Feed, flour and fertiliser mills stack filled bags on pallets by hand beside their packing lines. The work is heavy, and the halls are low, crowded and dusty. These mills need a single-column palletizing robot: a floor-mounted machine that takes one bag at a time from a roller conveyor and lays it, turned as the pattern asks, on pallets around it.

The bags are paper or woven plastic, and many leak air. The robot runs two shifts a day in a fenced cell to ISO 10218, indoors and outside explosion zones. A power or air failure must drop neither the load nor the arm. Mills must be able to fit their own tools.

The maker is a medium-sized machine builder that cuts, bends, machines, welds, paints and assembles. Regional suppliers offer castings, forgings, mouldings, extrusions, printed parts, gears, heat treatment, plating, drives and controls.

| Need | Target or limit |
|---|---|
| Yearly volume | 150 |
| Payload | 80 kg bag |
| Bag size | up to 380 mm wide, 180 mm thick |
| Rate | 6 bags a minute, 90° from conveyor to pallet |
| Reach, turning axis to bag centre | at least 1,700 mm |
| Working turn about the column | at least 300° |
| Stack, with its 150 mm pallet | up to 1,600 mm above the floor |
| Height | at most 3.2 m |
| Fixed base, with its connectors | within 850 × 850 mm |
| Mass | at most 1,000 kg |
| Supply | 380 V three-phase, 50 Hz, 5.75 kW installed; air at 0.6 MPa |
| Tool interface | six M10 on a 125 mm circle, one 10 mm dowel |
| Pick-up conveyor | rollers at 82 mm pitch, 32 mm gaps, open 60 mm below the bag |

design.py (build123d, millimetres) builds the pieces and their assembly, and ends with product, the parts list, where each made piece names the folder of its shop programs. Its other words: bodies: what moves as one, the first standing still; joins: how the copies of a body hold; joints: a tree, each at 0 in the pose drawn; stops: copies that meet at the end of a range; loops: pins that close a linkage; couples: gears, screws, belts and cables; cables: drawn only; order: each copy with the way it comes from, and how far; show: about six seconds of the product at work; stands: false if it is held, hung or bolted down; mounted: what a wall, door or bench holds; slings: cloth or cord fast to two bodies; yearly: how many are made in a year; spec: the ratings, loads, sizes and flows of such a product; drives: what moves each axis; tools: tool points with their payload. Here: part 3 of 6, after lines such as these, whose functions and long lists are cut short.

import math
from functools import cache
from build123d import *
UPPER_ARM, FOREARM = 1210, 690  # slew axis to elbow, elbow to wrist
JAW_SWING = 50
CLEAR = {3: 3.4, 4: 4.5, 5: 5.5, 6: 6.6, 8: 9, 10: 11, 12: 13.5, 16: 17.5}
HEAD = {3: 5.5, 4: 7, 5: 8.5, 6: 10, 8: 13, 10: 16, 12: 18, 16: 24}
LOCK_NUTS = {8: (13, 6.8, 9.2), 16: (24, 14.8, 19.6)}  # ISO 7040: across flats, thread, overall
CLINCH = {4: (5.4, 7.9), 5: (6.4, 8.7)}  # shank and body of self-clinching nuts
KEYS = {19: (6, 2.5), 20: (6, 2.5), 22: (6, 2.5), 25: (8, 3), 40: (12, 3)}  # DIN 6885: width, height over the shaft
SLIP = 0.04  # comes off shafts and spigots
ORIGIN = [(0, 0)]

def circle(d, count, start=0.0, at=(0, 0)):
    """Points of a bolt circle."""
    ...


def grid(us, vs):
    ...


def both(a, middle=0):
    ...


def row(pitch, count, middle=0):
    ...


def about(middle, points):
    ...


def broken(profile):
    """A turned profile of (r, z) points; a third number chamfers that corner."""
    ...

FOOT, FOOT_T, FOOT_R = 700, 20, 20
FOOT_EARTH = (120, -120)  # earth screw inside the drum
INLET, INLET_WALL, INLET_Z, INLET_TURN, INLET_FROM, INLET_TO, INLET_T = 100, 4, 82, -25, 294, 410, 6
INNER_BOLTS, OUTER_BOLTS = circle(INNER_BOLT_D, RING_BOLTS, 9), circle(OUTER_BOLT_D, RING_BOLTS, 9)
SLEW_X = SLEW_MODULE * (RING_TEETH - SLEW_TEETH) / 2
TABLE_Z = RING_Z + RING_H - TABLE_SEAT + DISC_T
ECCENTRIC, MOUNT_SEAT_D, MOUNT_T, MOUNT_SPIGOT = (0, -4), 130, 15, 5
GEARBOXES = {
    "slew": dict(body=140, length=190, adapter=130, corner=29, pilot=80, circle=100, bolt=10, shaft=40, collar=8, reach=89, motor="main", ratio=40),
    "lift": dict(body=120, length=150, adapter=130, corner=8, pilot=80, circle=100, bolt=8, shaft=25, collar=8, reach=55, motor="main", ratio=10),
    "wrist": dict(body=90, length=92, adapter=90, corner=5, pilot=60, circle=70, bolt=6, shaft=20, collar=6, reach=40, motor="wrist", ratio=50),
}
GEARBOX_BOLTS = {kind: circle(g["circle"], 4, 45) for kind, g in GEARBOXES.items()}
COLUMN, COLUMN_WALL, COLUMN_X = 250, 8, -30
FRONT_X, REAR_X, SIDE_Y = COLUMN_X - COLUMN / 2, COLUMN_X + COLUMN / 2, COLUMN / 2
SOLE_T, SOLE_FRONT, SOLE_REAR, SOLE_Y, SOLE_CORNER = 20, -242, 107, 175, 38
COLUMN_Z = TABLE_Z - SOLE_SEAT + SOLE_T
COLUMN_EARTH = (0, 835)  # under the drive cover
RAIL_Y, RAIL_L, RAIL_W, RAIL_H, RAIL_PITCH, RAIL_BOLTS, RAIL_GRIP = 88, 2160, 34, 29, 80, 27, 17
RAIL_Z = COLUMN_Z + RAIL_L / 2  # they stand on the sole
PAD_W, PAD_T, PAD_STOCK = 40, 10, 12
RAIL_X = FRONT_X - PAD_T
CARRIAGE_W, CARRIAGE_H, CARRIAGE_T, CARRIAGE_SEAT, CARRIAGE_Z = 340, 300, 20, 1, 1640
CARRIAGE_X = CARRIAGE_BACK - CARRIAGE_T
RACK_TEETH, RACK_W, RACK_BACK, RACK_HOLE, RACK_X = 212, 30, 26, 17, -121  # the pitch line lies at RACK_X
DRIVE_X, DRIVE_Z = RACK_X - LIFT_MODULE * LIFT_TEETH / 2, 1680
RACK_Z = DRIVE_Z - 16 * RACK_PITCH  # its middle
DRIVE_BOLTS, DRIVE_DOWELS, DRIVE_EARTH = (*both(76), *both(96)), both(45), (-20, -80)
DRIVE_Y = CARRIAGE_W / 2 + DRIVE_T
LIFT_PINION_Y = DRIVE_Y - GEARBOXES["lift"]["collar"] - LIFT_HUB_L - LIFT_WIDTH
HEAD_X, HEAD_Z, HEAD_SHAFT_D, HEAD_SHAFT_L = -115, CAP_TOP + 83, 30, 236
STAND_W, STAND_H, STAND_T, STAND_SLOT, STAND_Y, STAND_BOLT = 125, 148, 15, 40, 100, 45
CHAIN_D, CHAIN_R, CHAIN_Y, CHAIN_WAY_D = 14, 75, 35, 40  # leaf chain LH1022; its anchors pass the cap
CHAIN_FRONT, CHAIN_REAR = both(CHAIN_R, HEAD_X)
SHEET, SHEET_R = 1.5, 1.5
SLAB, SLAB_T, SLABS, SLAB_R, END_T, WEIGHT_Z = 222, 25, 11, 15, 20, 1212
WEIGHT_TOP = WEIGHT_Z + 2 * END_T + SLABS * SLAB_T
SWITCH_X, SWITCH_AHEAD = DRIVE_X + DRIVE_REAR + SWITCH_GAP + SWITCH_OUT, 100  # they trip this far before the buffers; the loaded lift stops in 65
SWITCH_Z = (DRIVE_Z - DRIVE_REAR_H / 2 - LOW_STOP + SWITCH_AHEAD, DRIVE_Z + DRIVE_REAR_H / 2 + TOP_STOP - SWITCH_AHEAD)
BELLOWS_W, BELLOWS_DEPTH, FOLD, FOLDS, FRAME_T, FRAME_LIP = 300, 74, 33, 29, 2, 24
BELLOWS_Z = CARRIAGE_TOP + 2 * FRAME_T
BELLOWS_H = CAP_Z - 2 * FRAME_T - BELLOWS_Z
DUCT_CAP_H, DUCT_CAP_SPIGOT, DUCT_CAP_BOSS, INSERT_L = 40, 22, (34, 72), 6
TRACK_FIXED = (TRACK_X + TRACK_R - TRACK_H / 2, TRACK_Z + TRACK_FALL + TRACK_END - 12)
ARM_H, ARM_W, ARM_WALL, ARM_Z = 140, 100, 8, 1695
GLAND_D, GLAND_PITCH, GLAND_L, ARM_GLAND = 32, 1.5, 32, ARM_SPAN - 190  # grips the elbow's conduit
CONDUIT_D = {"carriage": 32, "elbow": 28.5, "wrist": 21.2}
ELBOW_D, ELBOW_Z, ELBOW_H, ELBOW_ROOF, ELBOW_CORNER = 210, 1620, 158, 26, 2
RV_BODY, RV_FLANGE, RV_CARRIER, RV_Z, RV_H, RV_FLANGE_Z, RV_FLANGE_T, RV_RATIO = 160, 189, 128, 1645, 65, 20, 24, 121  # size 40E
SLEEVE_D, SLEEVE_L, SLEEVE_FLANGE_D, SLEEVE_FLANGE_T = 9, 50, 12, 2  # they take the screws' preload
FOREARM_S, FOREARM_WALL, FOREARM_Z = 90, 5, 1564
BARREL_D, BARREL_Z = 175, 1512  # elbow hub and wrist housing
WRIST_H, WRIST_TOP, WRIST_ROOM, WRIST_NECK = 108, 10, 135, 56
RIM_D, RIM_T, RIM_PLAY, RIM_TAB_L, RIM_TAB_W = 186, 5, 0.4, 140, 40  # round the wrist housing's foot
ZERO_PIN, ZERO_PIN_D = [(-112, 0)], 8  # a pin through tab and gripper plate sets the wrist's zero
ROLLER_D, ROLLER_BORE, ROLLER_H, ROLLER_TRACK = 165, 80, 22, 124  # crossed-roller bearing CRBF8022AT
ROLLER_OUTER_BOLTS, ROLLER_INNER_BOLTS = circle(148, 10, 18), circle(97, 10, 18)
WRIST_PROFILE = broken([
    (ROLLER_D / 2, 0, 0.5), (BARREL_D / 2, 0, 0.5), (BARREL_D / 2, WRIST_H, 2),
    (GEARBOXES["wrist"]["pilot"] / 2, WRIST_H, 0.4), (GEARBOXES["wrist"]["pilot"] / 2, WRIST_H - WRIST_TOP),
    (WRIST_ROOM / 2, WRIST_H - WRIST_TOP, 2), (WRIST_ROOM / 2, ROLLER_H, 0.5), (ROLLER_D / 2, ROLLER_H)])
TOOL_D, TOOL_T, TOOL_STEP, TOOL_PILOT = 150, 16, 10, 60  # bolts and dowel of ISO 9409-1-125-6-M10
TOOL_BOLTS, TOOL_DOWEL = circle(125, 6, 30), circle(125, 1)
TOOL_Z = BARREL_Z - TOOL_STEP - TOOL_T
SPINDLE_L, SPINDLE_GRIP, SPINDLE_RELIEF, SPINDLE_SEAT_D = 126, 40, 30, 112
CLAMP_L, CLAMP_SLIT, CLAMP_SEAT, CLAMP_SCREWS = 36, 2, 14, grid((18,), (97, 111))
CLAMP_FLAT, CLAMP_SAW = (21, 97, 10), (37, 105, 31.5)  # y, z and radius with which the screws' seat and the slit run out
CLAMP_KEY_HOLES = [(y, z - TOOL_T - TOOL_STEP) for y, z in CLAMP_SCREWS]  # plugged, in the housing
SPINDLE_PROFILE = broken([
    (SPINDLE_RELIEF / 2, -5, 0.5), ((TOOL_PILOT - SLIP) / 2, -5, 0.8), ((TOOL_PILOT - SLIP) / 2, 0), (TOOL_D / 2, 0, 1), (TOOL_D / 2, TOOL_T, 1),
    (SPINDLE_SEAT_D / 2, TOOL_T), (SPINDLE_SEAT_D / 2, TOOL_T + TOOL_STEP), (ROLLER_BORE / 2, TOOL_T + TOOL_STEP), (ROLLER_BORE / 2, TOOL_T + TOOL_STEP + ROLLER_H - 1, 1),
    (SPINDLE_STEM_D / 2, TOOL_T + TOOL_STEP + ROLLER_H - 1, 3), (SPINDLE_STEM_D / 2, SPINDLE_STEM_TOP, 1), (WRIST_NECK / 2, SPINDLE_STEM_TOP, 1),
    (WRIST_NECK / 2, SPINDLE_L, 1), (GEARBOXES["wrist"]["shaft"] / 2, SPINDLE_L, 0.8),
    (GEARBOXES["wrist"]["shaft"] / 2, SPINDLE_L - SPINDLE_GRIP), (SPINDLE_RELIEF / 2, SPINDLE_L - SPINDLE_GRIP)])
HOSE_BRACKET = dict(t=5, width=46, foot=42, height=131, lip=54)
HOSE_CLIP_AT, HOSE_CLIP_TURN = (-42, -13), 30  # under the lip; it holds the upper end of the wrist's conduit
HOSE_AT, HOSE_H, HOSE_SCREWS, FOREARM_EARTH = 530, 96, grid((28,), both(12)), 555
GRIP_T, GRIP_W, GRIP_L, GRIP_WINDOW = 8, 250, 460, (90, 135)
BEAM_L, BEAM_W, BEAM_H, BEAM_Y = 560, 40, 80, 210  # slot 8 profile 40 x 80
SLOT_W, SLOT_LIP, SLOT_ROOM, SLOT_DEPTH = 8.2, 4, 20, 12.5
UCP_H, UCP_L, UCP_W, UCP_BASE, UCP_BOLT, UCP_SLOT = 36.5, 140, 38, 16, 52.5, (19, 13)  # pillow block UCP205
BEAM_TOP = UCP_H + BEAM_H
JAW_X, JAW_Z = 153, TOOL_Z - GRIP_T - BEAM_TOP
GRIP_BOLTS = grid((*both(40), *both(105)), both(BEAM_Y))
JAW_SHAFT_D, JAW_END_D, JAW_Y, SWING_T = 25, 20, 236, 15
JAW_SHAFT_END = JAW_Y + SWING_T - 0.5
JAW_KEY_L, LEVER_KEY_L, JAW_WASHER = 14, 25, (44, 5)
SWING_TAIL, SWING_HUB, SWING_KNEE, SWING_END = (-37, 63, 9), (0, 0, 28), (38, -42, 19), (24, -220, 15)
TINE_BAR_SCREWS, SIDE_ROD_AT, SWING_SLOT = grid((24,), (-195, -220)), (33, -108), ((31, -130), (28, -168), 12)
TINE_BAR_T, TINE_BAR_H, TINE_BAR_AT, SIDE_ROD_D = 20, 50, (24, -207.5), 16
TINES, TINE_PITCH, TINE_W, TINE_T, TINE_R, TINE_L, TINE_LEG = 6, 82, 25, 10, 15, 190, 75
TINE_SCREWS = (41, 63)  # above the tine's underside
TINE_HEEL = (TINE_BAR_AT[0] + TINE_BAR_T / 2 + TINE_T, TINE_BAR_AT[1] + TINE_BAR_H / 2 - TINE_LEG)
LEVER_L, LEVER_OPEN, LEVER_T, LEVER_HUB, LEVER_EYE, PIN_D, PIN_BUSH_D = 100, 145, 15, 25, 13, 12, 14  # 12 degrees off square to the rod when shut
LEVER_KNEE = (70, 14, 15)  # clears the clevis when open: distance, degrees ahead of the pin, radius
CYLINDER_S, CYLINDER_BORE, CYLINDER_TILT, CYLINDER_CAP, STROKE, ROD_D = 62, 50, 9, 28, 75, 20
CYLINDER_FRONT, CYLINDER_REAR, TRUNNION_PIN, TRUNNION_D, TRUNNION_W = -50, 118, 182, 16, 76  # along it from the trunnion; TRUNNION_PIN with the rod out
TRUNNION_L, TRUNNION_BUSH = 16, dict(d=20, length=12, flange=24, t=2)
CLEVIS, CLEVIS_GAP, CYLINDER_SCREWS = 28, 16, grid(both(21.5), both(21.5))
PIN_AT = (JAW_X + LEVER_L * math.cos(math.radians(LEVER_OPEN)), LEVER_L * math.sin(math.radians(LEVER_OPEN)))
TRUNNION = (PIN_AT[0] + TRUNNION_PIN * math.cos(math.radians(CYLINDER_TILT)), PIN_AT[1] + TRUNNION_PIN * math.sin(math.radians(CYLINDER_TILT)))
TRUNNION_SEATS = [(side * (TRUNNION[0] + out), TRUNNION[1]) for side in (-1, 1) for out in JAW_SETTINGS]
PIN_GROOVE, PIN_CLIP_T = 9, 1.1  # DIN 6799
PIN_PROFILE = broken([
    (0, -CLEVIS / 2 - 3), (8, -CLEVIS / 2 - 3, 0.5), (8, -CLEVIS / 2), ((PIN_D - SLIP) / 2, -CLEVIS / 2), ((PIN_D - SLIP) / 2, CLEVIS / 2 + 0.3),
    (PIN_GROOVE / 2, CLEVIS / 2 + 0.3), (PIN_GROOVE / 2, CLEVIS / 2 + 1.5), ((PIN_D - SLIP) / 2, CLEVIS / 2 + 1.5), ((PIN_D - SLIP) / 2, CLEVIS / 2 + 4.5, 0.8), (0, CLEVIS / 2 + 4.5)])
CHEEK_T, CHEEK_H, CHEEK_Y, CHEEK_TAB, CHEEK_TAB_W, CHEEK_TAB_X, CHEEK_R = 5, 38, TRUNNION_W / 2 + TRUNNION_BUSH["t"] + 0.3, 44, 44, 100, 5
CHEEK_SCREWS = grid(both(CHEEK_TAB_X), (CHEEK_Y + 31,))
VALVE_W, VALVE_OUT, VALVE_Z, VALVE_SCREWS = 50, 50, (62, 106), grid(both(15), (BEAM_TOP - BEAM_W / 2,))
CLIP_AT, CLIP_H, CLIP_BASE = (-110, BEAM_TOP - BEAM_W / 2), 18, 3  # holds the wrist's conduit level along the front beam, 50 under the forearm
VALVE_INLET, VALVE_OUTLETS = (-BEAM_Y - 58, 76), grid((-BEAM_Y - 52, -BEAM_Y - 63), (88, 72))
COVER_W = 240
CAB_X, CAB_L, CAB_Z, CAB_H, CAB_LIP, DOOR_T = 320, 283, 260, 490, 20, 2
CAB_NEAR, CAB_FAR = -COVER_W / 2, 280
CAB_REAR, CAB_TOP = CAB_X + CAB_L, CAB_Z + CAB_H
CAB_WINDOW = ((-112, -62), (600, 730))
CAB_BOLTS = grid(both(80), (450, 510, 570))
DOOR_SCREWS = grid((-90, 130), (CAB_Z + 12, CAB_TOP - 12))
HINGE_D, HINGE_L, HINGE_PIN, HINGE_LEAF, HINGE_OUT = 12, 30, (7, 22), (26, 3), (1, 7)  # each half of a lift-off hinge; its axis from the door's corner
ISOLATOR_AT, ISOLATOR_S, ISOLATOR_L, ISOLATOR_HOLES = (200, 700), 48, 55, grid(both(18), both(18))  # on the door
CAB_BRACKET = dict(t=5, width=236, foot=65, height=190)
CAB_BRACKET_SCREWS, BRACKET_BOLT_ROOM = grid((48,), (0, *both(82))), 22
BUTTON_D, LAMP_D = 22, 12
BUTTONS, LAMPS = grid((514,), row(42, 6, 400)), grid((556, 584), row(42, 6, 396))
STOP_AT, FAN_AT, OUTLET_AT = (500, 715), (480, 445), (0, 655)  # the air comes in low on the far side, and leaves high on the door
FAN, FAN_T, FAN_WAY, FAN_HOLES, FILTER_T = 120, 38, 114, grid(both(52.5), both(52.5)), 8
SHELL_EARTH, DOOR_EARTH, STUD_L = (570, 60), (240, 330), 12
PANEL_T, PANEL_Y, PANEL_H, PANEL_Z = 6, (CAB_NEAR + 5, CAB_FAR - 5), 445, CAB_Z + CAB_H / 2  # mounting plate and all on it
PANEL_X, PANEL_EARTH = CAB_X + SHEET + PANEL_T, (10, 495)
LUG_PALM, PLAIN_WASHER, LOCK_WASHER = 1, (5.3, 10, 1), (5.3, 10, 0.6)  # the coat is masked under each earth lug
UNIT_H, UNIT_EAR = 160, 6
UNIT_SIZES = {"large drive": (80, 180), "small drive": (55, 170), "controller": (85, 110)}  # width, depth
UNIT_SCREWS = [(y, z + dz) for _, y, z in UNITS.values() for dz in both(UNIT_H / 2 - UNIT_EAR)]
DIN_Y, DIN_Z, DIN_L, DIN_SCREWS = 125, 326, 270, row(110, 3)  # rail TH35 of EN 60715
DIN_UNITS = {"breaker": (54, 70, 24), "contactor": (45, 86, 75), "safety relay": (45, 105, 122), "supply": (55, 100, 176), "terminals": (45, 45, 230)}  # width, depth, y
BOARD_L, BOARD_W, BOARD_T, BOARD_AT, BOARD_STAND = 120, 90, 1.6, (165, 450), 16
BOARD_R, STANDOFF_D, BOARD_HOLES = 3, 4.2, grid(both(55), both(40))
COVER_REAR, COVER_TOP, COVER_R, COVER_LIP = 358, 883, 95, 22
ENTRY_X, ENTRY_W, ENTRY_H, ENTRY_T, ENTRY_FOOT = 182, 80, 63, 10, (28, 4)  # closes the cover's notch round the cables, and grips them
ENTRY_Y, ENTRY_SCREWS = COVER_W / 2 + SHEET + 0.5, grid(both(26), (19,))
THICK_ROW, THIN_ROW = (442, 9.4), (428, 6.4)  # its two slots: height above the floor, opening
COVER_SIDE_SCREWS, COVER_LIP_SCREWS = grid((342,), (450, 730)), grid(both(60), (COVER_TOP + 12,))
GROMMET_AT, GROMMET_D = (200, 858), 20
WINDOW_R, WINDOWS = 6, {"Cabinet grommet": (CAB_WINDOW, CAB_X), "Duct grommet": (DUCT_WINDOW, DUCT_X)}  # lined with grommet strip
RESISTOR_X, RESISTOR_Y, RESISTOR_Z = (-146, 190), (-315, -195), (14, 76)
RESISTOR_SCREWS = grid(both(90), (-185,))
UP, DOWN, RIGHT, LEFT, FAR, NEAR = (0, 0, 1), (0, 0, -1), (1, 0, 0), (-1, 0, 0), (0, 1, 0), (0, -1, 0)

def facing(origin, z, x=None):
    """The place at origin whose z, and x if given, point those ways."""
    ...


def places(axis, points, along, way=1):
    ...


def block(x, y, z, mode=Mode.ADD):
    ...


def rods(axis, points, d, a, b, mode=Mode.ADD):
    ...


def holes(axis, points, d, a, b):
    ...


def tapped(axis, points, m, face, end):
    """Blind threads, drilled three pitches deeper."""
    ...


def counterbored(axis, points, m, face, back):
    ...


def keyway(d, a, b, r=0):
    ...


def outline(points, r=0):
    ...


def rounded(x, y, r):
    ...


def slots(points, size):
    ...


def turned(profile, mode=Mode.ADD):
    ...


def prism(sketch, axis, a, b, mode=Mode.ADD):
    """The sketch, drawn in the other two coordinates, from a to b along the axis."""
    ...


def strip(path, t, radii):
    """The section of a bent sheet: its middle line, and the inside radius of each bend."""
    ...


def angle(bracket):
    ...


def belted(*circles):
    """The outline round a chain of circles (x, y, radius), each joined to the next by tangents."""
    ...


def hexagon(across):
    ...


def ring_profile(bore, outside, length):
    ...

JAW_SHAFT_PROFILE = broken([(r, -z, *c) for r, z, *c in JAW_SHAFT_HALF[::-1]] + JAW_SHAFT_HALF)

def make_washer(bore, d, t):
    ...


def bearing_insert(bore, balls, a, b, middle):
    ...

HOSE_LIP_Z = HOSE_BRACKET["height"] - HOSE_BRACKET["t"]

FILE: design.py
@cache
def make_wrist_housing():
    with BuildPart() as p:
        turned(WRIST_PROFILE)
        tapped("Z", ROLLER_OUTER_BOLTS, 5, ROLLER_H, ROLLER_H + 12)
        holes("Z", GEARBOX_BOLTS["wrist"], CLEAR[6], WRIST_H - WRIST_TOP, WRIST_H)
        holes("X", CLAMP_KEY_HOLES, 10, 0, BARREL_D)
    return p.part


@cache
def make_wrist_rim():
    """It is open toward +y, where the forearm is welded on."""
    with BuildPart() as p:
        rods("Z", ORIGIN, RIM_D, 0, RIM_T)
        prism(rounded((-RIM_TAB_L, 0), both(RIM_TAB_W / 2), 10), "Z", 0, RIM_T)
        holes("Z", ORIGIN, BARREL_D + RIM_PLAY, 0, RIM_T)
        block(both(FOREARM_S / 2 + 2 * FOREARM_WALL), (0, RIM_D), (0, RIM_T), Mode.SUBTRACT)
        holes("Z", ZERO_PIN, ZERO_PIN_D, 0, RIM_T)
    return p.part


def roller_track(play):
    r, z, s = ROLLER_TRACK / 2, ROLLER_H / 2, 6 + play
    return [(r - s, z), (r, z - s), (r + s, z), (r, z + s)]


@cache
def make_roller_outer():
    with BuildPart() as p:
        turned(ring_profile(ROLLER_TRACK + 1, ROLLER_D, ROLLER_H))
        turned(roller_track(0.07), Mode.SUBTRACT)
        counterbored("Z", ROLLER_OUTER_BOLTS, 5, 0, ROLLER_H)
    return p.part


@cache
def make_roller_inner():
    with BuildPart() as p:
        turned(ring_profile(ROLLER_BORE, ROLLER_TRACK - 1, ROLLER_H))
        turned(roller_track(0))
        holes("Z", ROLLER_INNER_BOLTS, 5, 0, ROLLER_H)
    return p.part


@cache
def make_wrist_spindle():
    """The tool face lies on z = 0."""
    with BuildPart() as p:
        turned(SPINDLE_PROFILE)
        keyway(GEARBOXES["wrist"]["shaft"], SPINDLE_L - SPINDLE_GRIP, SPINDLE_L)
        counterbored("Z", ROLLER_INNER_BOLTS, 5, 0, TOOL_T + TOOL_STEP)
        holes("Z", TOOL_BOLTS + TOOL_DOWEL, 10, 0, TOOL_T)
        run_out = lambda y, z, r: belted((y, z, r), (y, 2 * SPINDLE_L, r))
        block(both(WRIST_NECK), (0, WRIST_NECK), (SPINDLE_L - CLAMP_L - CLAMP_SLIT, SPINDLE_L - CLAMP_L), Mode.SUBTRACT)
        prism(run_out(*CLAMP_SAW), "X", *both(CLAMP_SLIT / 2), Mode.SUBTRACT)
        prism(run_out(*CLAMP_FLAT), "X", CLAMP_SEAT, WRIST_NECK, Mode.SUBTRACT)
        holes("X", CLAMP_SCREWS, CLEAR[8], 0, CLAMP_SEAT)
        holes("X", CLAMP_SCREWS, 8, -WRIST_NECK, 0)
    return p.part


# ======== Gripper
GRIP_CHEEK_SCREWS = [(x, side * y) for x, y in CHEEK_SCREWS for side in (-1, 1)]


@cache
def make_gripper_plate():
    with BuildPart() as p:
        prism(rounded(both(GRIP_W / 2), both(GRIP_L / 2), 12), "Z", 0, GRIP_T)
        holes("Z", grid((0,), both(GRIP_WINDOW[1])), GRIP_WINDOW[0], 0, GRIP_T)
        for points, d in ((ORIGIN, TOOL_PILOT), (TOOL_BOLTS, CLEAR[10]), (TOOL_DOWEL, 10), (ZERO_PIN, ZERO_PIN_D), (GRIP_BOLTS + GRIP_CHEEK_SCREWS, CLEAR[8])):
            holes("Z", points, d, 0, GRIP_T)
    return p.part


def beam_section():
    cell = (BEAM_H - BEAM_W) / 2
    side = [(SLOT_W / 2, 1), (SLOT_W / 2, -SLOT_LIP), (SLOT_ROOM / 2, -SLOT_LIP), (SLOT_ROOM / 2, -7), (4.5, -SLOT_DEPTH)]
    slot = outline(side + [(-u, v) for u, v in side[::-1]])
    with BuildSketch() as s:
        RectangleRounded(BEAM_W, BEAM_H, 4)
        for way in (-1, 1):
            mouths = [Location((0, way * BEAM_H / 2), 90 - 90 * way), *[Location((way * BEAM_W / 2, v), -90 * way) for v in both(cell)]]
            with Locations(*mouths):
                add(slot, mode=Mode.SUBTRACT)
        with Locations(*grid((0,), both(cell))):
            Circle(4.5, mode=Mode.SUBTRACT)
        add(outline([(16.5, -6), (16.5, 6), (11, 6), (4, 12.5), (-4, 12.5), (-11, 6), (-16.5, 6), (-16.5, -6), (-11, -6), (-4, -12.5), (4, -12.5), (11, -6)], 1), mode=Mode.SUBTRACT)
        with Locations(*grid(both(BEAM_W / 2 - 5), both(BEAM_H / 2 - 5))):
            Circle(2.6, mode=Mode.SUBTRACT)
    return s.sketch


@cache
def make_beam():
    with BuildPart() as p:
        prism(beam_section(), "X", *both(BEAM_L / 2))
    return p.part


@cache
def make_slot_nut(m):
    """The profile's face lies on z = 0."""
    side = [(3.9, -0.6), (3.9, -SLOT_LIP), (9.5, -SLOT_LIP), (9.5, -6.5), (5, -11)]
    with BuildPart() as p:
        prism(outline(side + [(-y, z) for y, z in side[::-1]]), "X", -11, 11)
        holes("Z", ORIGIN, m, -11, 0)
    return p.part


@cache
def make_pillow_block():
    """About its shaft, which lies along z; the base is up, at +y."""
    with BuildPart() as p:
        block(both(UCP_L / 2), (UCP_H - UCP_BASE, UCP_H), both(UCP_W / 2))
        fillet(p.edges().filter_by(Axis.Y), 10)
        prism(outline([(-41, UCP_H - UCP_BASE), (-33, -8), (33, -8), (41, UCP_H - UCP_BASE)]), "Z", -9, 9)
        rods("Z", ORIGIN, 68, -13, 13)
        prism(slots(grid(both(UCP_BOLT), (0,)), UCP_SLOT), "Y", UCP_H - UCP_BASE, UCP_H, Mode.SUBTRACT)
        holes("Z", ORIGIN, 40.6, *both(UCP_W))
        holes("Z", ORIGIN, 46.1, -8, 8)
    return p.part


@cache
def make_pillow_block_ring():
    return bearing_insert(JAW_SHAFT_D, 46, -13, 24, 0)


JAW_KEY_Z = JAW_SHAFT_END - JAW_KEY_L / 2


def key_outline(d, length, middle=0):
    with BuildSketch() as s:
        with Locations((0, middle)):
            SlotOverall(length, KEYS[d][0], rotation=90)
    return s.sketch


def key_floor(d):
    """How far from the axis the shaft's keyseat ends."""
    return d / 2 + KEYS[d][1] - {6: 6, 8: 7}[KEYS[d][0]]


@cache
def make_jaw_shaft():
    with BuildPart() as p:
        turned(JAW_SHAFT_PROFILE)
        prism(key_outline(JAW_SHAFT_D, LEVER_KEY_L), "X", key_floor(JAW_SHAFT_D), JAW_SHAFT_D, Mode.SUBTRACT)
        for side in (-1, 1):
            prism(key_outline(JAW_END_D, 2 * JAW_KEY_L, side * JAW_SHAFT_END), "X", key_floor(JAW_END_D), JAW_SHAFT_D, Mode.SUBTRACT)
            tapped("Z", ORIGIN, 8, side * JAW_SHAFT_END, side * (JAW_SHAFT_END - 18))
    return p.part


@cache
def make_key(d, length, square_end=False):
    depth = (key_floor(d), d / 2 + KEYS[d][1])
    with BuildPart() as p:
        prism(key_outline(d, length), "X", *depth)
        if square_end:
            block(depth, both(KEYS[d][0] / 2), (0, length / 2))
    return p.part


@cache
def make_swing_arm():
    with BuildPart() as p:
        prism(belted(SWING_TAIL, SWING_HUB, SWING_KNEE, SWING_END), "Z", 0, SWING_T)
        prism(belted(*[(*at, SWING_SLOT[2] / 2) for at in SWING_SLOT[:2]]), "Z", 0, SWING_T, Mode.SUBTRACT)
        holes("Z", ORIGIN, JAW_END_D, 0, SWING_T)
        keyway(JAW_END_D, 0, SWING_T)
        holes("Z", [*TINE_BAR_SCREWS, SIDE_ROD_AT], CLEAR[8], 0, SWING_T)
    return p.part


@cache
def make_jaw_washer():
    return make_washer(CLEAR[8], *JAW_WASHER)


LEVER_PIN = circle(2 * LEVER_L, 1, LEVER_OPEN - JAW_SWING)


@cache
def make_jaw_lever():
    """With the jaw shut; a set screw square to the key holds it along the shaft."""
    knee = circle(2 * LEVER_KNEE[0], 1, LEVER_OPEN - JAW_SWING + LEVER_KNEE[1])
    with BuildPart() as p:
        prism(belted((0, 0, LEVER_HUB), (*knee[0], LEVER_KNEE[2]), (*LEVER_PIN[0], LEVER_EYE)), "Z", *both(LEVER_T / 2))
        holes("Z", ORIGIN, JAW_SHAFT_D, *both(LEVER_T))
        keyway(JAW_SHAFT_D, *both(LEVER_T))
        holes("Z", LEVER_PIN, PIN_BUSH_D, *both(LEVER_T))
        holes("Y", ORIGIN, 6, -2 * LEVER_HUB, 0)
    return p.part


BAR_END_HOLES = [(0, y - TINE_BAR_AT[1]) for _, y in TINE_BAR_SCREWS]
BAR_TINE_HOLES = grid([TINE_HEEL[1] + h - TINE_BAR_AT[1] for h in TINE_SCREWS], row(TINE_PITCH, TINES))


@cache
def make_tine_bar():
    with BuildPart() as p:
        block(both(TINE_BAR_T / 2), both(TINE_BAR_H / 2), both(JAW_Y))
        for side in (-1, 1):
            tapped("Z", BAR_END_HOLES, 8, side * JAW_Y, side * (JAW_Y - 17))
        holes("X", BAR_TINE_HOLES, 6, *both(TINE_BAR_T))
    return p.part


@cache
def make_side_rod():
    with BuildPart() as p:
        rods("Z", ORIGIN, SIDE_ROD_D, *both(JAW_Y))
        for side in (-1, 1):
            tapped("Z", ORIGIN, 8, side * JAW_Y, side * (JAW_Y - 17))
    return p.part


def tine_section():
    t = TINE_T
    return [(TINE_W / 2 - TINE_L, t / 2), (-t / 2, t / 2), (-t / 2, TINE_LEG)], t, [TINE_R]


@cache
def make_tine():
    """From its heel: the blade lies along -x, the leg stands along +y."""
    t = TINE_T
    with BuildPart() as p:
        prism(strip(*tine_section()), "Z", *both(TINE_W / 2))
        rods("Y", [(TINE_W / 2 - TINE_L, 0)], TINE_W, 0, t)
        holes("X", grid(TINE_SCREWS, (0,)), CLEAR[6], -t, 0)
    return p.part


def cheek_section():
    t = CHEEK_T
    return [(CHEEK_Y + t / 2, TRUNNION[1]), (CHEEK_Y + t / 2, BEAM_TOP - t / 2), (CHEEK_Y + CHEEK_TAB, BEAM_TOP - t / 2)], t, [CHEEK_R]


@cache
def make_cheek():
    """One of the two plates between which the cylinders swing, drawn at its place in the gripper."""
    t, (x, z) = CHEEK_T, TRUNNION_SEATS[-1]
    with BuildPart() as p:
        prism(belted((-x, z, CHEEK_H / 2), (x, z, CHEEK_H / 2)), "Y", CHEEK_Y, CHEEK_Y + t)
        for middle in both(CHEEK_TAB_X):
            prism(strip(*cheek_section()), "X", *both(CHEEK_TAB_W / 2, middle))
        holes("Y", TRUNNION_SEATS, TRUNNION_BUSH["d"], CHEEK_Y, CHEEK_Y + t)
        holes("Z", CHEEK_SCREWS, CLEAR[8], BEAM_TOP - t, BEAM_TOP)
    return p.part


@cache
def make_trunnion_bush():
    """Its flange lies on z = 0, between cheek and cylinder."""
    b = TRUNNION_BUSH
    with BuildPart() as p:
        turned(broken([(TRUNNION_D / 2, b["t"] - b["length"]), (b["d"] / 2, b["t"] - b["length"], 0.4), (b["d"] / 2, 0), (b["flange"] / 2, 0), (b["flange"] / 2, b["t"]), (TRUNNION_D / 2, b["t"], 0.4)]))
    return p.part


# Cylinder 50 x 75: about its trunnion, along x, with the rod toward -x and the ports up
CYLINDER_PORTS = ((CYLINDER_FRONT + 14, -13), (CYLINDER_REAR - 14, 13))
CYLINDER_PORT_Z, CYLINDER_PORT_L = CYLINDER_S / 2 + 9, 20
CYLINDER_INSIDE = (CYLINDER_FRONT + CYLINDER_CAP, CYLINDER_REAR - CYLINDER_CAP)
REED_L, REEDS = 28, both(STROKE / 2, sum(CYLINDER_INSIDE) / 2)  # under the piston's magnet with the jaw open and shut
END_LOCK_D, END_LOCK_H = 24, 14  # its sprung pin rises into the piston when the jaw is shut, and the opening air pushes it down


def cylinder_port(x, y):
    rods("Z", [(x, y)], 13, 0, CYLINDER_PORT_Z + 7)
    rods("X", [(y, CYLINDER_PORT_Z)], 12, x - CYLINDER_PORT_L, x)


@cache
def make_cylinder_barrel():
    half = CYLINDER_S / 2
    with BuildPart() as p:
        prism(rounded(both(half), both(half), 7), "X", CYLINDER_FRONT, CYLINDER_INSIDE[0])
        prism(rounded(both(half - 3), both(half - 3), 10), "X", *CYLINDER_INSIDE)
        block((-12, 12), both(TRUNNION_W / 2), both(half))
        rods("Y", ORIGIN, TRUNNION_D - 0.06, *both(TRUNNION_W / 2 + TRUNNION_L))
        cylinder_port(*CYLINDER_PORTS[0])
        for x in REEDS:
            block(both(REED_L / 2, x), both(4), (-half - 4, 3 - half))
        holes("X", ORIGIN, CYLINDER_BORE, *CYLINDER_INSIDE)
        holes("X", ORIGIN, ROD_D + 0.06, CYLINDER_FRONT, 0)
        holes("X", CYLINDER_SCREWS, 5, CYLINDER_INSIDE[1] - 16, CYLINDER_INSIDE[1])
    return p.part


@cache
def make_cylinder_cap():
    with BuildPart() as p:
        prism(rounded(both(CYLINDER_S / 2), both(CYLINDER_S / 2), 7), "X", CYLINDER_INSIDE[1], CYLINDER_REAR)
        fillet(p.edges().group_by(Axis.X)[-1], 3)
        cylinder_port(*CYLINDER_PORTS[1])
        rods("Z", [(CYLINDER_REAR - CYLINDER_CAP / 2, 0)], END_LOCK_D, -CYLINDER_S / 2 - END_LOCK_H, 0)
        counterbored("X", CYLINDER_SCREWS, 5, CYLINDER_REAR, CYLINDER_INSIDE[1])
    return p.part

@cache
def make_cylinder_rod():
    """Drawn fully out, with its clevis."""
    piston = (CYLINDER_INSIDE[0], CYLINDER_INSIDE[1] - STROKE)
    with BuildPart() as p:
        rods("X", ORIGIN, CYLINDER_BORE - 0.1, *piston)
        rods("X", ORIGIN, ROD_D, 40 - TRUNNION_PIN, piston[0])
        prism(belted((-TRUNNION_PIN, 0, CLEVIS / 2), (28 - TRUNNION_PIN, 0, CLEVIS / 2)), "Y", *both(CLEVIS / 2))
        block((28 - TRUNNION_PIN, 44 - TRUNNION_PIN), both(CLEVIS / 2), both(CLEVIS / 2))
        prism(Rot(0, 0, 30) * hexagon(24), "X", 44 - TRUNNION_PIN, 52 - TRUNNION_PIN)
        block((-TRUNNION_PIN - CLEVIS, 30 - TRUNNION_PIN), both(CLEVIS_GAP / 2), both(CLEVIS), Mode.SUBTRACT)
        holes("Y", [(-TRUNNION_PIN, 0)], PIN_D, *both(CLEVIS))
    return p.part


@cache
def make_clevis_pin():
    with BuildPart() as p:
        turned(PIN_PROFILE)
    return p.part


VALVE_FACE = -BEAM_Y - BEAM_W / 2


@cache
def make_valve():
    """Drawn at its place in the gripper."""
    with BuildPart() as p:
        prism(rounded(both(VALVE_W / 2), VALVE_Z, 3), "Y", VALVE_FACE - VALVE_OUT, VALVE_FACE)
        rods("X", [VALVE_INLET], 14, -VALVE_W / 2 - 16, 0)
        rods("X", VALVE_OUTLETS, 10.5, 0, VALVE_W / 2 + 14)
        holes("Y", VALVE_SCREWS, CLEAR[5], VALVE_FACE - VALVE_OUT, VALVE_FACE)
    return p.part


@cache
def make_valve_coils():
    with BuildPart() as p:
        prism(rounded(both(VALVE_W / 2 - 2), (VALVE_FACE - 40, VALVE_FACE - 8), 4), "Z", VALVE_Z[0] - 32, VALVE_Z[0])
        rods("Z", grid(both(12), (VALVE_FACE - 24,)), 16, VALVE_Z[0] - 44, VALVE_Z[0] - 32)
        block((-VALVE_W / 2 - 22, 0), (VALVE_FACE - 48, VALVE_FACE - 26), (VALVE_Z[0] - 28, VALVE_Z[0] - 6))  # plug
    return p.part


# ======== Cabinet and drive cover, drawn at their places behind the column
BRACKET_RING_BOLTS = [(CAB_X - x, y) for x, y in (OUTER_BOLTS[0], OUTER_BOLTS[-1])]


@cache
def make_cabinet_bracket():
    b = CAB_BRACKET
    with BuildPart() as p:
        angle(b)
        holes("Z", BRACKET_RING_BOLTS, BRACKET_BOLT_ROOM, 0, b["t"])  # clear the heads of two ring bolts
        holes("Z", CAB_BRACKET_SCREWS, CLEAR[10], 0, b["t"])
        holes("X", [(y, z - TABLE_Z) for y, z in CAB_BOLTS], CLEAR[5], 0, b["t"])
    return p.part


def shell_section():
    t = SHEET
    front, rear, low, top = CAB_X + t / 2, CAB_REAR - t / 2, CAB_Z + t / 2, CAB_TOP - t / 2
    path = [(rear, CAB_Z + CAB_LIP), (rear, low), (front, low), (front, top), (rear, top), (rear, CAB_TOP - CAB_LIP)]
    return path, t, [SHEET_R] * 4


@cache
def make_cabinet_shell():
    t = SHEET
    with BuildPart() as p:
        prism(strip(*shell_section()), "Y", CAB_NEAR + t, CAB_FAR - t)
        prism(rounded(*CAB_WINDOW, WINDOW_R), "X", CAB_X, CAB_X + t, Mode.SUBTRACT)
        holes("X", CAB_BOLTS, CLEAR[5], CAB_X, CAB_X + t)
        holes("Z", [SHELL_EARTH], 5, CAB_Z, CAB_Z + t)
        holes("X", DOOR_SCREWS, CLINCH[4][0], CAB_REAR - t, CAB_REAR)
    return p.part


def cabinet_side():
    prism(rounded((CAB_X, CAB_REAR), (CAB_Z, CAB_TOP), SHEET + SHEET_R), "Z", 0, SHEET)


@cache
def make_button_side():
    with BuildPart() as p:
        cabinet_side()
        holes("Z", BUTTONS, BUTTON_D + 0.4, 0, SHEET)  # 22 mm cut-out of IEC 60947-5-1
        holes("Z", LAMPS, LAMP_D + 0.3, 0, SHEET)
        holes("Z", COVER_SIDE_SCREWS, CLINCH[5][0], 0, SHEET)
    return p.part


FAN_SCREWS, OUTLET_SCREWS, ISOLATOR_SCREWS = about(FAN_AT, FAN_HOLES), about(OUTLET_AT, FAN_HOLES), about(ISOLATOR_AT, ISOLATOR_HOLES)


@cache
def make_fan_side():
    with BuildPart() as p:
        cabinet_side()
        holes("Z", [STOP_AT], BUTTON_D + 0.4, 0, SHEET)
        holes("Z", FAN_SCREWS, CLEAR[4], 0, SHEET)
        holes("Z", [FAN_AT], FAN_WAY, 0, SHEET)
    return p.part


@cache
def make_cabinet_door():
    with BuildPart() as p:
        prism(rounded((CAB_NEAR, CAB_FAR), (CAB_Z, CAB_TOP), 4), "Z", 0, DOOR_T)
        for points, d in ((DOOR_SCREWS + ISOLATOR_SCREWS, CLEAR[4]), ([ISOLATOR_AT], 10), ([OUTLET_AT], FAN_WAY), (OUTLET_SCREWS, CLINCH[4][0]), ([DOOR_EARTH], 5)):
            holes("Z", points, d, 0, DOOR_T)
    return p.part


@cache
def make_hinge_pin():
    """The lower half; its leaf lies on the cabinet's side."""
    with BuildPart() as p:
        turned(broken([(0, -HINGE_L), (HINGE_D / 2, -HINGE_L, 1), (HINGE_D / 2, 0), (HINGE_PIN[0] / 2, 0), (HINGE_PIN[0] / 2, HINGE_PIN[1], 1), (0, HINGE_PIN[1])]))
        block((-HINGE_LEAF[0], 0), (-HINGE_OUT[1], HINGE_LEAF[1] - HINGE_OUT[1]), (-HINGE_L, 0))
    return p.part


@cache
def make_hinge_socket():
    """The upper half; its leaf lies on the door."""
    with BuildPart() as p:
        turned(broken([(0, 0), (HINGE_D / 2, 0), (HINGE_D / 2, HINGE_L, 1), (0, HINGE_L)]))
        block((-HINGE_OUT[0], HINGE_LEAF[1] - HINGE_OUT[0]), (-HINGE_LEAF[0], 0), (0, HINGE_L))
        holes("Z", ORIGIN, HINGE_PIN[0] + 0.2, 0, HINGE_PIN[1] + 2)
    return p.part


@cache
def make_isolator():
    """It lies behind the door's inner face on z = 0; its shaft reaches through into the handle."""
    with BuildPart() as p:
        prism(rounded(both(ISOLATOR_S / 2), both(ISOLATOR_S / 2), 3), "Z", -ISOLATOR_L, 0)
        block(both(2.5), both(2.5), (0, 16))
        holes("Z", ISOLATOR_HOLES, 4, -10, 0)
    return p.part


@cache
def make_isolator_handle():
    with BuildPart() as p:
        prism(rounded(both(32), both(32), 5), "Z", 0, 4)
        rods("Z", ORIGIN, 40, 4, 18)
        prism(rounded(both(6), both(24), 4), "Z", 18, 34)
        holes("X", [(14, 26)], 8, -6, 6)  # for a padlock
        block(both(2.6), both(2.6), (0, 16), Mode.SUBTRACT)
        holes("Z", ISOLATOR_HOLES, CLEAR[4], 0, 4)
    return p.part


BOARD_STANDS, PANEL_DIN_SCREWS = about(BOARD_AT, BOARD_HOLES), about((DIN_Y, DIN_Z), grid(DIN_SCREWS, (0,)))
PANEL_THREADS = [*CAB_BOLTS, *UNIT_SCREWS, *PANEL_DIN_SCREWS, PANEL_EARTH]


@cache
def make_mounting_plate():
    with BuildPart() as p:
        prism(rounded(PANEL_Y, both(PANEL_H / 2, PANEL_Z), 5), "Z", 0, PANEL_T)
        prism(rounded((-COVER_W, CAB_WINDOW[0][1] + 4), (CAB_WINDOW[1][0] - 4, CAB_TOP), 8), "Z", 0, PANEL_T, Mode.SUBTRACT)
        holes("Z", PANEL_THREADS, 5, 0, PANEL_T)
        holes("Z", BOARD_STANDS, STANDOFF_D, 0, PANEL_T)
    return p.part


UNIT_PLUGS = {"mains": -55, "motor": -33, "resistor": -11, "encoder": 11, "safety": 33, "bus": 55}  # heights on a drive's front
PLUG_OUT = 10


@cache
def make_unit(kind):
    """A book-shaped servo drive or controller: its back lies on z = 0, y is up."""
    w, depth = UNIT_SIZES[kind]
    with BuildPart() as p:
        block(both(w / 2), both(UNIT_H / 2), (0, 3))
        prism(rounded(both(w / 2), both(UNIT_H / 2 - 2 * UNIT_EAR - 1), 3), "Z", 3, depth)
        for v in UNIT_PLUGS.values():
            block(both(w / 2 - 8), both(8, v), (depth, depth + PLUG_OUT))
        if "drive" in kind:
            for u in row(6, 4, w / 2 - 14):  # heat sink
                block(both(1.5, u), both(UNIT_H), (8, depth - 50), Mode.SUBTRACT)
        holes("Z", grid((0,), both(UNIT_H / 2 - UNIT_EAR)), CLEAR[5], 0, 3)
    return p.part


@cache
def make_din_rail():
    side = [(13.5, 0), (13.5, 6.5), (17.5, 6.5), (17.5, 7.5), (12.5, 7.5), (12.5, 1)]
    with BuildPart() as p:
        prism(outline(side + [(-y, z) for y, z in side[::-1]]), "X", *both(DIN_L / 2))
        holes("Z", grid(DIN_SCREWS, (0,)), CLEAR[5], 0, 1)
    return p.part


DIN_TERMINAL = 33  # above and below the rail's middle


@cache
def make_din_unit(kind):
    """Switchgear whose catches hook behind the lips of the rail."""
    w, depth, _ = DIN_UNITS[kind]
    side = [(17.6, 7.5), (17.6, 6.45), (16.9, 6.45), (17.8, 4), (42, 4), (42, depth - 16), (23, depth - 16), (23, depth)]
    with BuildPart() as p:
        prism(outline(side + [(-y, z) for y, z in side[::-1]]), "X", *both(w / 2))
        if kind == "breaker":
            block(both(w / 2 - 4), (2, 10), (depth, depth + 9))
    return p.part


@cache
def make_relay_board():
    with BuildPart() as p:
        prism(rounded(both(BOARD_L / 2), both(BOARD_W / 2), BOARD_R), "Z", 0, BOARD_T)
        holes("Z", BOARD_HOLES, 3.2, 0, BOARD_T)
    return p.part


PANEL_DEVICE_L = {BUTTON_D: 40, LAMP_D: 28}


@cache
def make_panel_device(d, mushroom=False):
    """A push button or lamp: its bezel lies on z = 0, its threaded barrel and terminals behind the panel."""
    back, rim = -PANEL_DEVICE_L[d], 0.66 * d
    face = [(rim, 0), (rim, 8), (9, 8), (9, 18), (20, 18), (20, 28, 4), (0, 30)] if mushroom else [(rim, 0), (rim, 5, 1), (d / 2 - 1, 5), (d / 2 - 1, 3 if d > LAMP_D else 8), (0, 3 if d > LAMP_D else 9)]
    with BuildPart() as p:
        turned(broken([(0, back), (d / 2 - 2, back), (d / 2 - 2, -16), (d / 2, -16), (d / 2, 0), *face]))
    return p.part


@cache
def make_fan():
    with BuildPart() as p:
        prism(rounded(both(FAN / 2), both(FAN / 2), 5), "Z", 0, FAN_T)
        holes("Z", ORIGIN, FAN - 4, 0, FAN_T)
        rods("Z", ORIGIN, 48, 2, FAN_T)
        with PolarLocations(0, 3):
            with Locations((0, 0, FAN_T - 1.5)):
                Box(FAN - 2, 3, 3)
        with PolarLocations(37, 7):
            with Locations(Location((0, 0, 17), (50, 0, 0))):
                Box(36, 26, 1.2)
        holes("Z", FAN_HOLES, 4, 0, FAN_T)
    return p.part


@cache
def make_fan_filter():
    with BuildPart() as p:
        prism(rounded(both(FAN / 2 + 2), both(FAN / 2 + 2), 5), "Z", 0, FILTER_T)
        prism(slots(grid((0,), row(9, 11)), (100, 6)), "Z", 0, FILTER_T, Mode.SUBTRACT)
        holes("Z", FAN_HOLES, CLEAR[4], 0, FILTER_T)
    return p.part


def cover_side():
    front, low = REAR_X + 1, TABLE_Z + 1
    with BuildSketch() as s:
        add(rounded((front, COVER_REAR), (low, COVER_TOP), 0))
        fillet(s.vertices().sort_by_distance((COVER_REAR, COVER_TOP))[0], COVER_R)
    prism(s.sketch, "Z", 0, SHEET)
    prism(rounded((0, SOLE_REAR + 3), (0, COLUMN_Z + 9), 3), "Z", 0, SHEET, Mode.SUBTRACT)  # clears the column's sole and its weld
    prism(rounded(both(ENTRY_W / 2 - 5, ENTRY_X), (0, TABLE_Z + ENTRY_H - 5), 3), "Z", 0, SHEET, Mode.SUBTRACT)  # lifts off over the cables


@cache
def make_cover_side():
    with BuildPart() as p:
        cover_side()
        holes("Z", COVER_SIDE_SCREWS, CLEAR[5], 0, SHEET)
        holes("Z", [GROMMET_AT], GROMMET_D, 0, SHEET)
    return p.part


@cache
def make_far_cover_side():
    """Its lower edge stands between the cabinet's bracket and the cable entry."""
    with BuildPart() as p:
        cover_side()
        prism(rounded((CAB_X - 0.5, CAB_REAR), (0, CAB_TOP + 0.5), 3), "Z", 0, SHEET, Mode.SUBTRACT)  # clears the cabinet
    return p.part


def cover_section():
    t = SHEET
    path = [(REAR_X + t / 2, COVER_TOP + COVER_LIP), (REAR_X + t / 2, COVER_TOP - t / 2), (COVER_REAR - t / 2, COVER_TOP - t / 2), (COVER_REAR - t / 2, CAB_TOP + 0.5)]
    return path, t, [SHEET_R, COVER_R - t]


@cache
def make_cover_top():
    with BuildPart() as p:
        prism(strip(*cover_section()), "Y", *both(COVER_W / 2))
        holes("X", COVER_LIP_SCREWS, CLEAR[5], REAR_X, REAR_X + SHEET)
    return p.part


@cache
def make_grommet(hole, bore, wall):
    """Its collar lies on z = 0, and its lip snaps behind the wall."""
    r = hole / 2
    with BuildPart() as p:
        turned([(bore / 2, 3), (r + 3, 1.5), (r + 3, 0), (r, 0), (r, -wall), (r + 0.8, -wall), (r - 1, -wall - 4), (bore / 2, -wall - 4)])
    return p.part


@cache
def make_grommet_strip(window, x):
    """Lines a window in a sheet that begins at x."""
    edge = lambda out: rounded(*[(a - out, b + out) for a, b in window], WINDOW_R + out)
    with BuildPart() as p:
        prism(edge(2), "X", x - 1, x + SHEET + 1)
        prism(edge(2), "X", x, x + SHEET, Mode.SUBTRACT)
        prism(edge(0), "X", x, x + SHEET)
        prism(edge(-1), "X", x - 1, x + SHEET + 1, Mode.SUBTRACT)
    return p.part


@cache
def make_cable_entry():
    with BuildPart() as p:
        block(both(ENTRY_W / 2), (0, ENTRY_T), (0, ENTRY_H))
        block(both(ENTRY_W / 2), (0, ENTRY_FOOT[0]), (0, ENTRY_FOOT[1]))
        for z, opening in THICK_ROW, THIN_ROW:
            block(both(ENTRY_W / 2 - 8), (0, ENTRY_T), both(opening / 2, z - TABLE_Z), Mode.SUBTRACT)
        holes("Z", ENTRY_SCREWS, CLEAR[5], 0, ENTRY_FOOT[1])
    return p.part


@cache
def make_conduit_gland():
    """Screws into a wall below z = 0, and latches in the conduit's ribs."""
    with BuildPart() as p:
        rods("Z", ORIGIN, GLAND_D, -10, 0)
        prism(hexagon(GLAND_D + 4), "Z", 0, 6)
        rods("Z", ORIGIN, GLAND_D + 3, 6, GLAND_L)
        holes("Z", ORIGIN, GLAND_D - 7, -10, GLAND_L)
        holes("Z", ORIGIN, CONDUIT_D["elbow"] + 0.5, 8, GLAND_L)
    return p.part


@cache
def make_conduit_clip():
    """The conduit lies along y, over the screw."""
    d = CONDUIT_D["wrist"]
    with BuildPart() as p:
        prism(rounded(both(d / 2 + 3), (0, CLIP_H + 9), 3), "Y", -7, 7)
        holes("Y", [(0, CLIP_H)], d + 0.4, -7, 7)
        block(both(0.38 * d), (-7, 7), (CLIP_H, 2 * CLIP_H), Mode.SUBTRACT)
        holes("Z", ORIGIN, 10.5, CLIP_BASE, CLIP_H)
        holes("Z", ORIGIN, CLEAR[5], 0, CLIP_BASE)
    return p.part


@cache
def make_earth_lug():
    with BuildPart() as p:
        rods("Z", ORIGIN, 11, 0, LUG_PALM)
        block((0, 12), both(2), (0, LUG_PALM))
        rods("X", [(0, 3)], 5.6, 9, 18)
        holes("Z", ORIGIN, 5.3, 0, LUG_PALM)
    return p.part


@cache
def make_sleeve():
    with BuildPart() as p:
        rods("Z", ORIGIN, SLEEVE_D, 0, SLEEVE_L)
        rods("Z", ORIGIN, SLEEVE_FLANGE_D, SLEEVE_L - SLEEVE_FLANGE_T, SLEEVE_L)
        holes("Z", ORIGIN, CLEAR[6], 0, SLEEVE_L)
    return p.part


RESISTOR_TERMINALS = grid((-15, 75), (-245,))


@cache
def make_resistor():
    """Its ribbed aluminium case stands on two feet, clear of the ring bolts; drawn at its place on the turntable."""
    (x0, x1), (y0, y1), (z0, z1) = RESISTOR_X, RESISTOR_Y, RESISTOR_Z
    with BuildPart() as p:
        prism(rounded(RESISTOR_Y, RESISTOR_Z, 3), "X", x0, x1)
        for z in row(14, 3, (z0 + z1) / 2):
            for y in RESISTOR_Y:
                block(RESISTOR_X, both(3, y), both(2.5, z), Mode.SUBTRACT)
        for x, y in RESISTOR_SCREWS:
            block(both(16, x), (y0 + 40, y1), (0, z0))
            block(both(16, x), (y1, y + 8), (0, 4))
        rods("Z", RESISTOR_TERMINALS, 28, z1, z1 + 5)
        holes("Z", RESISTOR_SCREWS, CLEAR[6], 0, 4)
    return p.part


# ======== Standard parts
@cache
def make_screw(standard, m, length):
    socket = {3: 2.5, 4: 3, 5: 4, 6: 5, 8: 6, 10: 8, 12: 10, 16: 14}[m]
    shank = [(0, -length), (m / 2 - 0.5, -length), (m / 2, 0.5 - length), (m / 2, 0)]
    with BuildPart() as p:
        if standard == "ISO4762":
            turned(broken(shank + [(HEAD[m] / 2, 0), (HEAD[m] / 2, m, m / 10), (0, m)]))
            prism(hexagon(socket), "Z", 0.45 * m, m, Mode.SUBTRACT)
        elif standard == "ISO7380":
            r = {3: 5.7, 4: 7.6, 5: 9.5, 6: 10.5}[m] / 2
            turned(shank + [(r, 0), (r, 0.1 * m), (0.8 * r, 0.35 * m), (0.45 * r, 0.55 * m), (0, 0.55 * m)])
            prism(hexagon(0.6 * m), "Z", 0.2 * m, m, Mode.SUBTRACT)
        else:
            turned(shank + [(0, 0)])
            if standard == "ISO4026":
                prism(hexagon(m / 2), "Z", -0.5 * m, 0, Mode.SUBTRACT)
    return p.part


@cache
def make_nut(m, across, h):
    with BuildPart() as p:
        prism(hexagon(across), "Z", 0, h)
        holes("Z", ORIGIN, m, 0, h)
    return p.part


@cache
def make_lock_nut(m):
    across, h, overall = LOCK_NUTS[m]
    with BuildPart() as p:
        prism(hexagon(across), "Z", 0, h)
        turned([(0, h), (0.47 * across, h), (0.4 * across, overall), (0, overall)])
        holes("Z", ORIGIN, m, 0, overall)
    return p.part


@cache
def make_stud():
    with BuildPart() as p:
        turned(broken([(0, 0), (2.5, 0), (2.5, STUD_L, 0.6), (0, STUD_L)]))
    return p.part


@cache
def make_clinch_nut(m):
    with BuildPart() as p:
        rods("Z", ORIGIN, CLINCH[m][1], 0, 2)
        rods("Z", ORIGIN, CLINCH[m][0], -0.9, 0)
        holes("Z", ORIGIN, m, -1, 2)
    return p.part


@cache
def make_standoff():
    with BuildPart() as p:
        rods("Z", ORIGIN, STANDOFF_D, 0, BOARD_STAND)
        holes("Z", ORIGIN, 3, 0, BOARD_STAND)
    return p.part


@cache
def make_insert():
    with BuildPart() as p:
        rods("Z", ORIGIN, 5, -INSERT_L, 0)
        holes("Z", ORIGIN, 4, -INSERT_L, 0)
    return p.part


@cache
def make_dowel(d, length):
    with BuildPart() as p:
        turned(broken([(0, 0), (d / 2, 0, d / 10), (d / 2, length, d / 10), (0, length)]))
    return p.part


@cache
def make_clip():
    with BuildPart() as p:
        rods("Z", ORIGIN, 18.5, 0, PIN_CLIP_T)
        holes("Z", ORIGIN, PIN_GROOVE, 0, PIN_CLIP_T)
        prism(outline([(0, -3.8), (3, -3.8), (10, -5), (10, 5), (3, 3.8), (0, 3.8)]), "Z", 0, PIN_CLIP_T, Mode.SUBTRACT)
    return p.part


# ======== Where each copy stands
HERE = Location()
INLET_AXIS = Rot(0, 0, INLET_TURN) * Pos(0, 0, INLET_Z)
INLET_PLATE = INLET_AXIS * facing((INLET_TO, 0, 0), RIGHT)
SLEW_MOUNT, SLEW_BOX = Pos(SLEW_X, 0, TABLE_Z), Pos(SLEW_X, 0, TABLE_Z + MOUNT_T)
LIFT_BOX = facing((DRIVE_X, DRIVE_Y, DRIVE_Z), FAR)
LIFT_PINION = facing((DRIVE_X, LIFT_PINION_Y, DRIVE_Z), FAR)
CARRIAGE = facing((CARRIAGE_X, 0, CARRIAGE_Z), RIGHT)
DRIVE_PLATE = facing((DRIVE_X, DRIVE_Y, DRIVE_Z), NEAR)
ELBOW, WRIST = Pos(-UPPER_ARM, 0, 0), Pos(-UPPER_ARM, -FOREARM, 0)
ELBOW_HOUSING, REDUCER, HUB = ELBOW * Pos(0, 0, ELBOW_Z), ELBOW * Pos(0, 0, RV_Z), ELBOW * Pos(0, 0, BARREL_Z)
WRIST_HOUSING, WRIST_BOX, SPINDLE = WRIST * Pos(0, 0, BARREL_Z), WRIST * Pos(0, 0, BARREL_Z + WRIST_H), WRIST * Pos(0, 0, TOOL_Z)
GRIP = WRIST * Pos(0, 0, JAW_Z)
SIDES = [GRIP, GRIP * Rot(0, 0, 180)]  # right, left
JAWS = [side * facing((JAW_X, 0, 0), NEAR) * Rot(0, 0, JAW_SWING) for side in SIDES]
CYLINDERS = [side * Pos(TRUNNION[0], 0, TRUNNION[1]) * Rot(0, -CYLINDER_TILT, 0) for side in SIDES]
PILLOWS = [side * facing((JAW_X, way * BEAM_Y, 0), (0, -way, 0), (way, 0, 0)) for side in SIDES for way in (-1, 1)]
PINS = [side * facing((PIN_AT[0], 0, PIN_AT[1]), NEAR, DOWN) for side in SIDES]
RAILS = [facing((RAIL_X, way * RAIL_Y, RAIL_Z), LEFT, (0, 0, way)) for way in (-1, 1)]
RACK = facing((RACK_X, SIDE_Y + PAD_T, RACK_Z), FAR, UP)
FLANGE_BEARINGS = [facing((HEAD_X, way * STAND_Y, HEAD_Z), (0, -way, 0), UP) for way in (-1, 1)]
WHEELS = [facing((HEAD_X, way * CHAIN_Y, HEAD_Z), (0, -way, 0), UP) for way in (-1, 1)]
WEIGHT_FACES = [facing((COLUMN_X, 0, WEIGHT_Z), DOWN), facing((COLUMN_X, 0, WEIGHT_TOP), UP)]
SWITCH_BRACKETS = [facing((SWITCH_X, SIDE_Y, z), FAR) for z in SWITCH_Z]
FRAMES = [facing((CARRIAGE_X - FRAME_T, 0, BELLOWS_Z), UP), facing((CARRIAGE_X - FRAME_T, 0, BELLOWS_Z + BELLOWS_H), DOWN)]
CHAIN_BRACKET = facing((TRACK_FIXED[0], -SIDE_Y, TRACK_FIXED[1]), NEAR, LEFT)
HOSE_STAND = facing((-UPPER_ARM, -HOSE_AT, FOREARM_Z + FOREARM_S / 2), UP, FAR)
BUMPER = facing((-UPPER_ARM, 0, FOREARM_Z + FOREARM_S / 2), UP, NEAR)
BOARD = facing((CAB_X + SHEET + BOARD_STAND, *BOARD_AT), RIGHT)
EARTHS = [  # under screws: base, mounting plate, carriage, forearm, column; on studs: cabinet shell, door
    Pos(*FOOT_EARTH, FOOT_T), facing((PANEL_X, *PANEL_EARTH), RIGHT), DRIVE_PLATE * facing((*DRIVE_EARTH, 0), DOWN, NEAR),
    facing((-UPPER_ARM, -FOREARM_EARTH, FOREARM_Z + FOREARM_S / 2), UP, RIGHT), facing((REAR_X, *COLUMN_EARTH), RIGHT),
    facing((*SHELL_EARTH, CAB_Z + SHEET), UP, LEFT), facing((CAB_REAR, *DOOR_EARTH), LEFT, NEAR)]
SCREWED_EARTHS, EARTH_STACK = 5, Pos(0, 0, LUG_PALM + PLAIN_WASHER[2] + LOCK_WASHER[2])
ENTRIES = [Pos(ENTRY_X, way * ENTRY_Y, TABLE_Z) * Rot(0, 0, 90 - 90 * way) for way in (-1, 1)]
GLANDS = [Pos(CARRIAGE_X - ARM_GLAND, 0, ARM_Z + ARM_H / 2), HOSE_STAND * facing((HOSE_BRACKET["t"], 0, HOSE_H), RIGHT)]
CLIP = GRIP * facing((CLIP_AT[0], VALVE_FACE, CLIP_AT[1]), NEAR, UP)
HOSE_CLIP = HOSE_STAND * facing((*HOSE_CLIP_AT, HOSE_LIP_Z), DOWN, NEAR) * Rot(0, 0, -HOSE_CLIP_TURN)
ANCHOR_AT = grid((CHAIN_FRONT,), both(CHAIN_Y))
SERVOS = {  # kind, flange, the way its plugs point
    "Slew": ("main", SLEW_BOX * Pos(0, 0, GEARBOXES["slew"]["length"]), -90),
    "Lift": ("main", LIFT_BOX * Pos(0, 0, GEARBOXES["lift"]["length"]), 180),
    "Elbow": ("elbow", ELBOW_HOUSING * Pos(0, 0, ELBOW_H), 0),
    "Wrist": ("wrist", WRIST_BOX * Pos(0, 0, GEARBOXES["wrist"]["length"]), 90),
}


def on(frames, local):
    """Each local place in each frame."""
    return [frame * place for frame in (frames if isinstance(frames, list) else [frames]) for place in local]


def both_ends(points, along):
    return places("Z", points, -along, -1) + places("Z", points, along)


def set_screw(frames, axis, z, shaft, length, way=1):
    return on(frames, places(axis, [(0, z)], way * ((shaft - SLIP) / 2 + length), way))
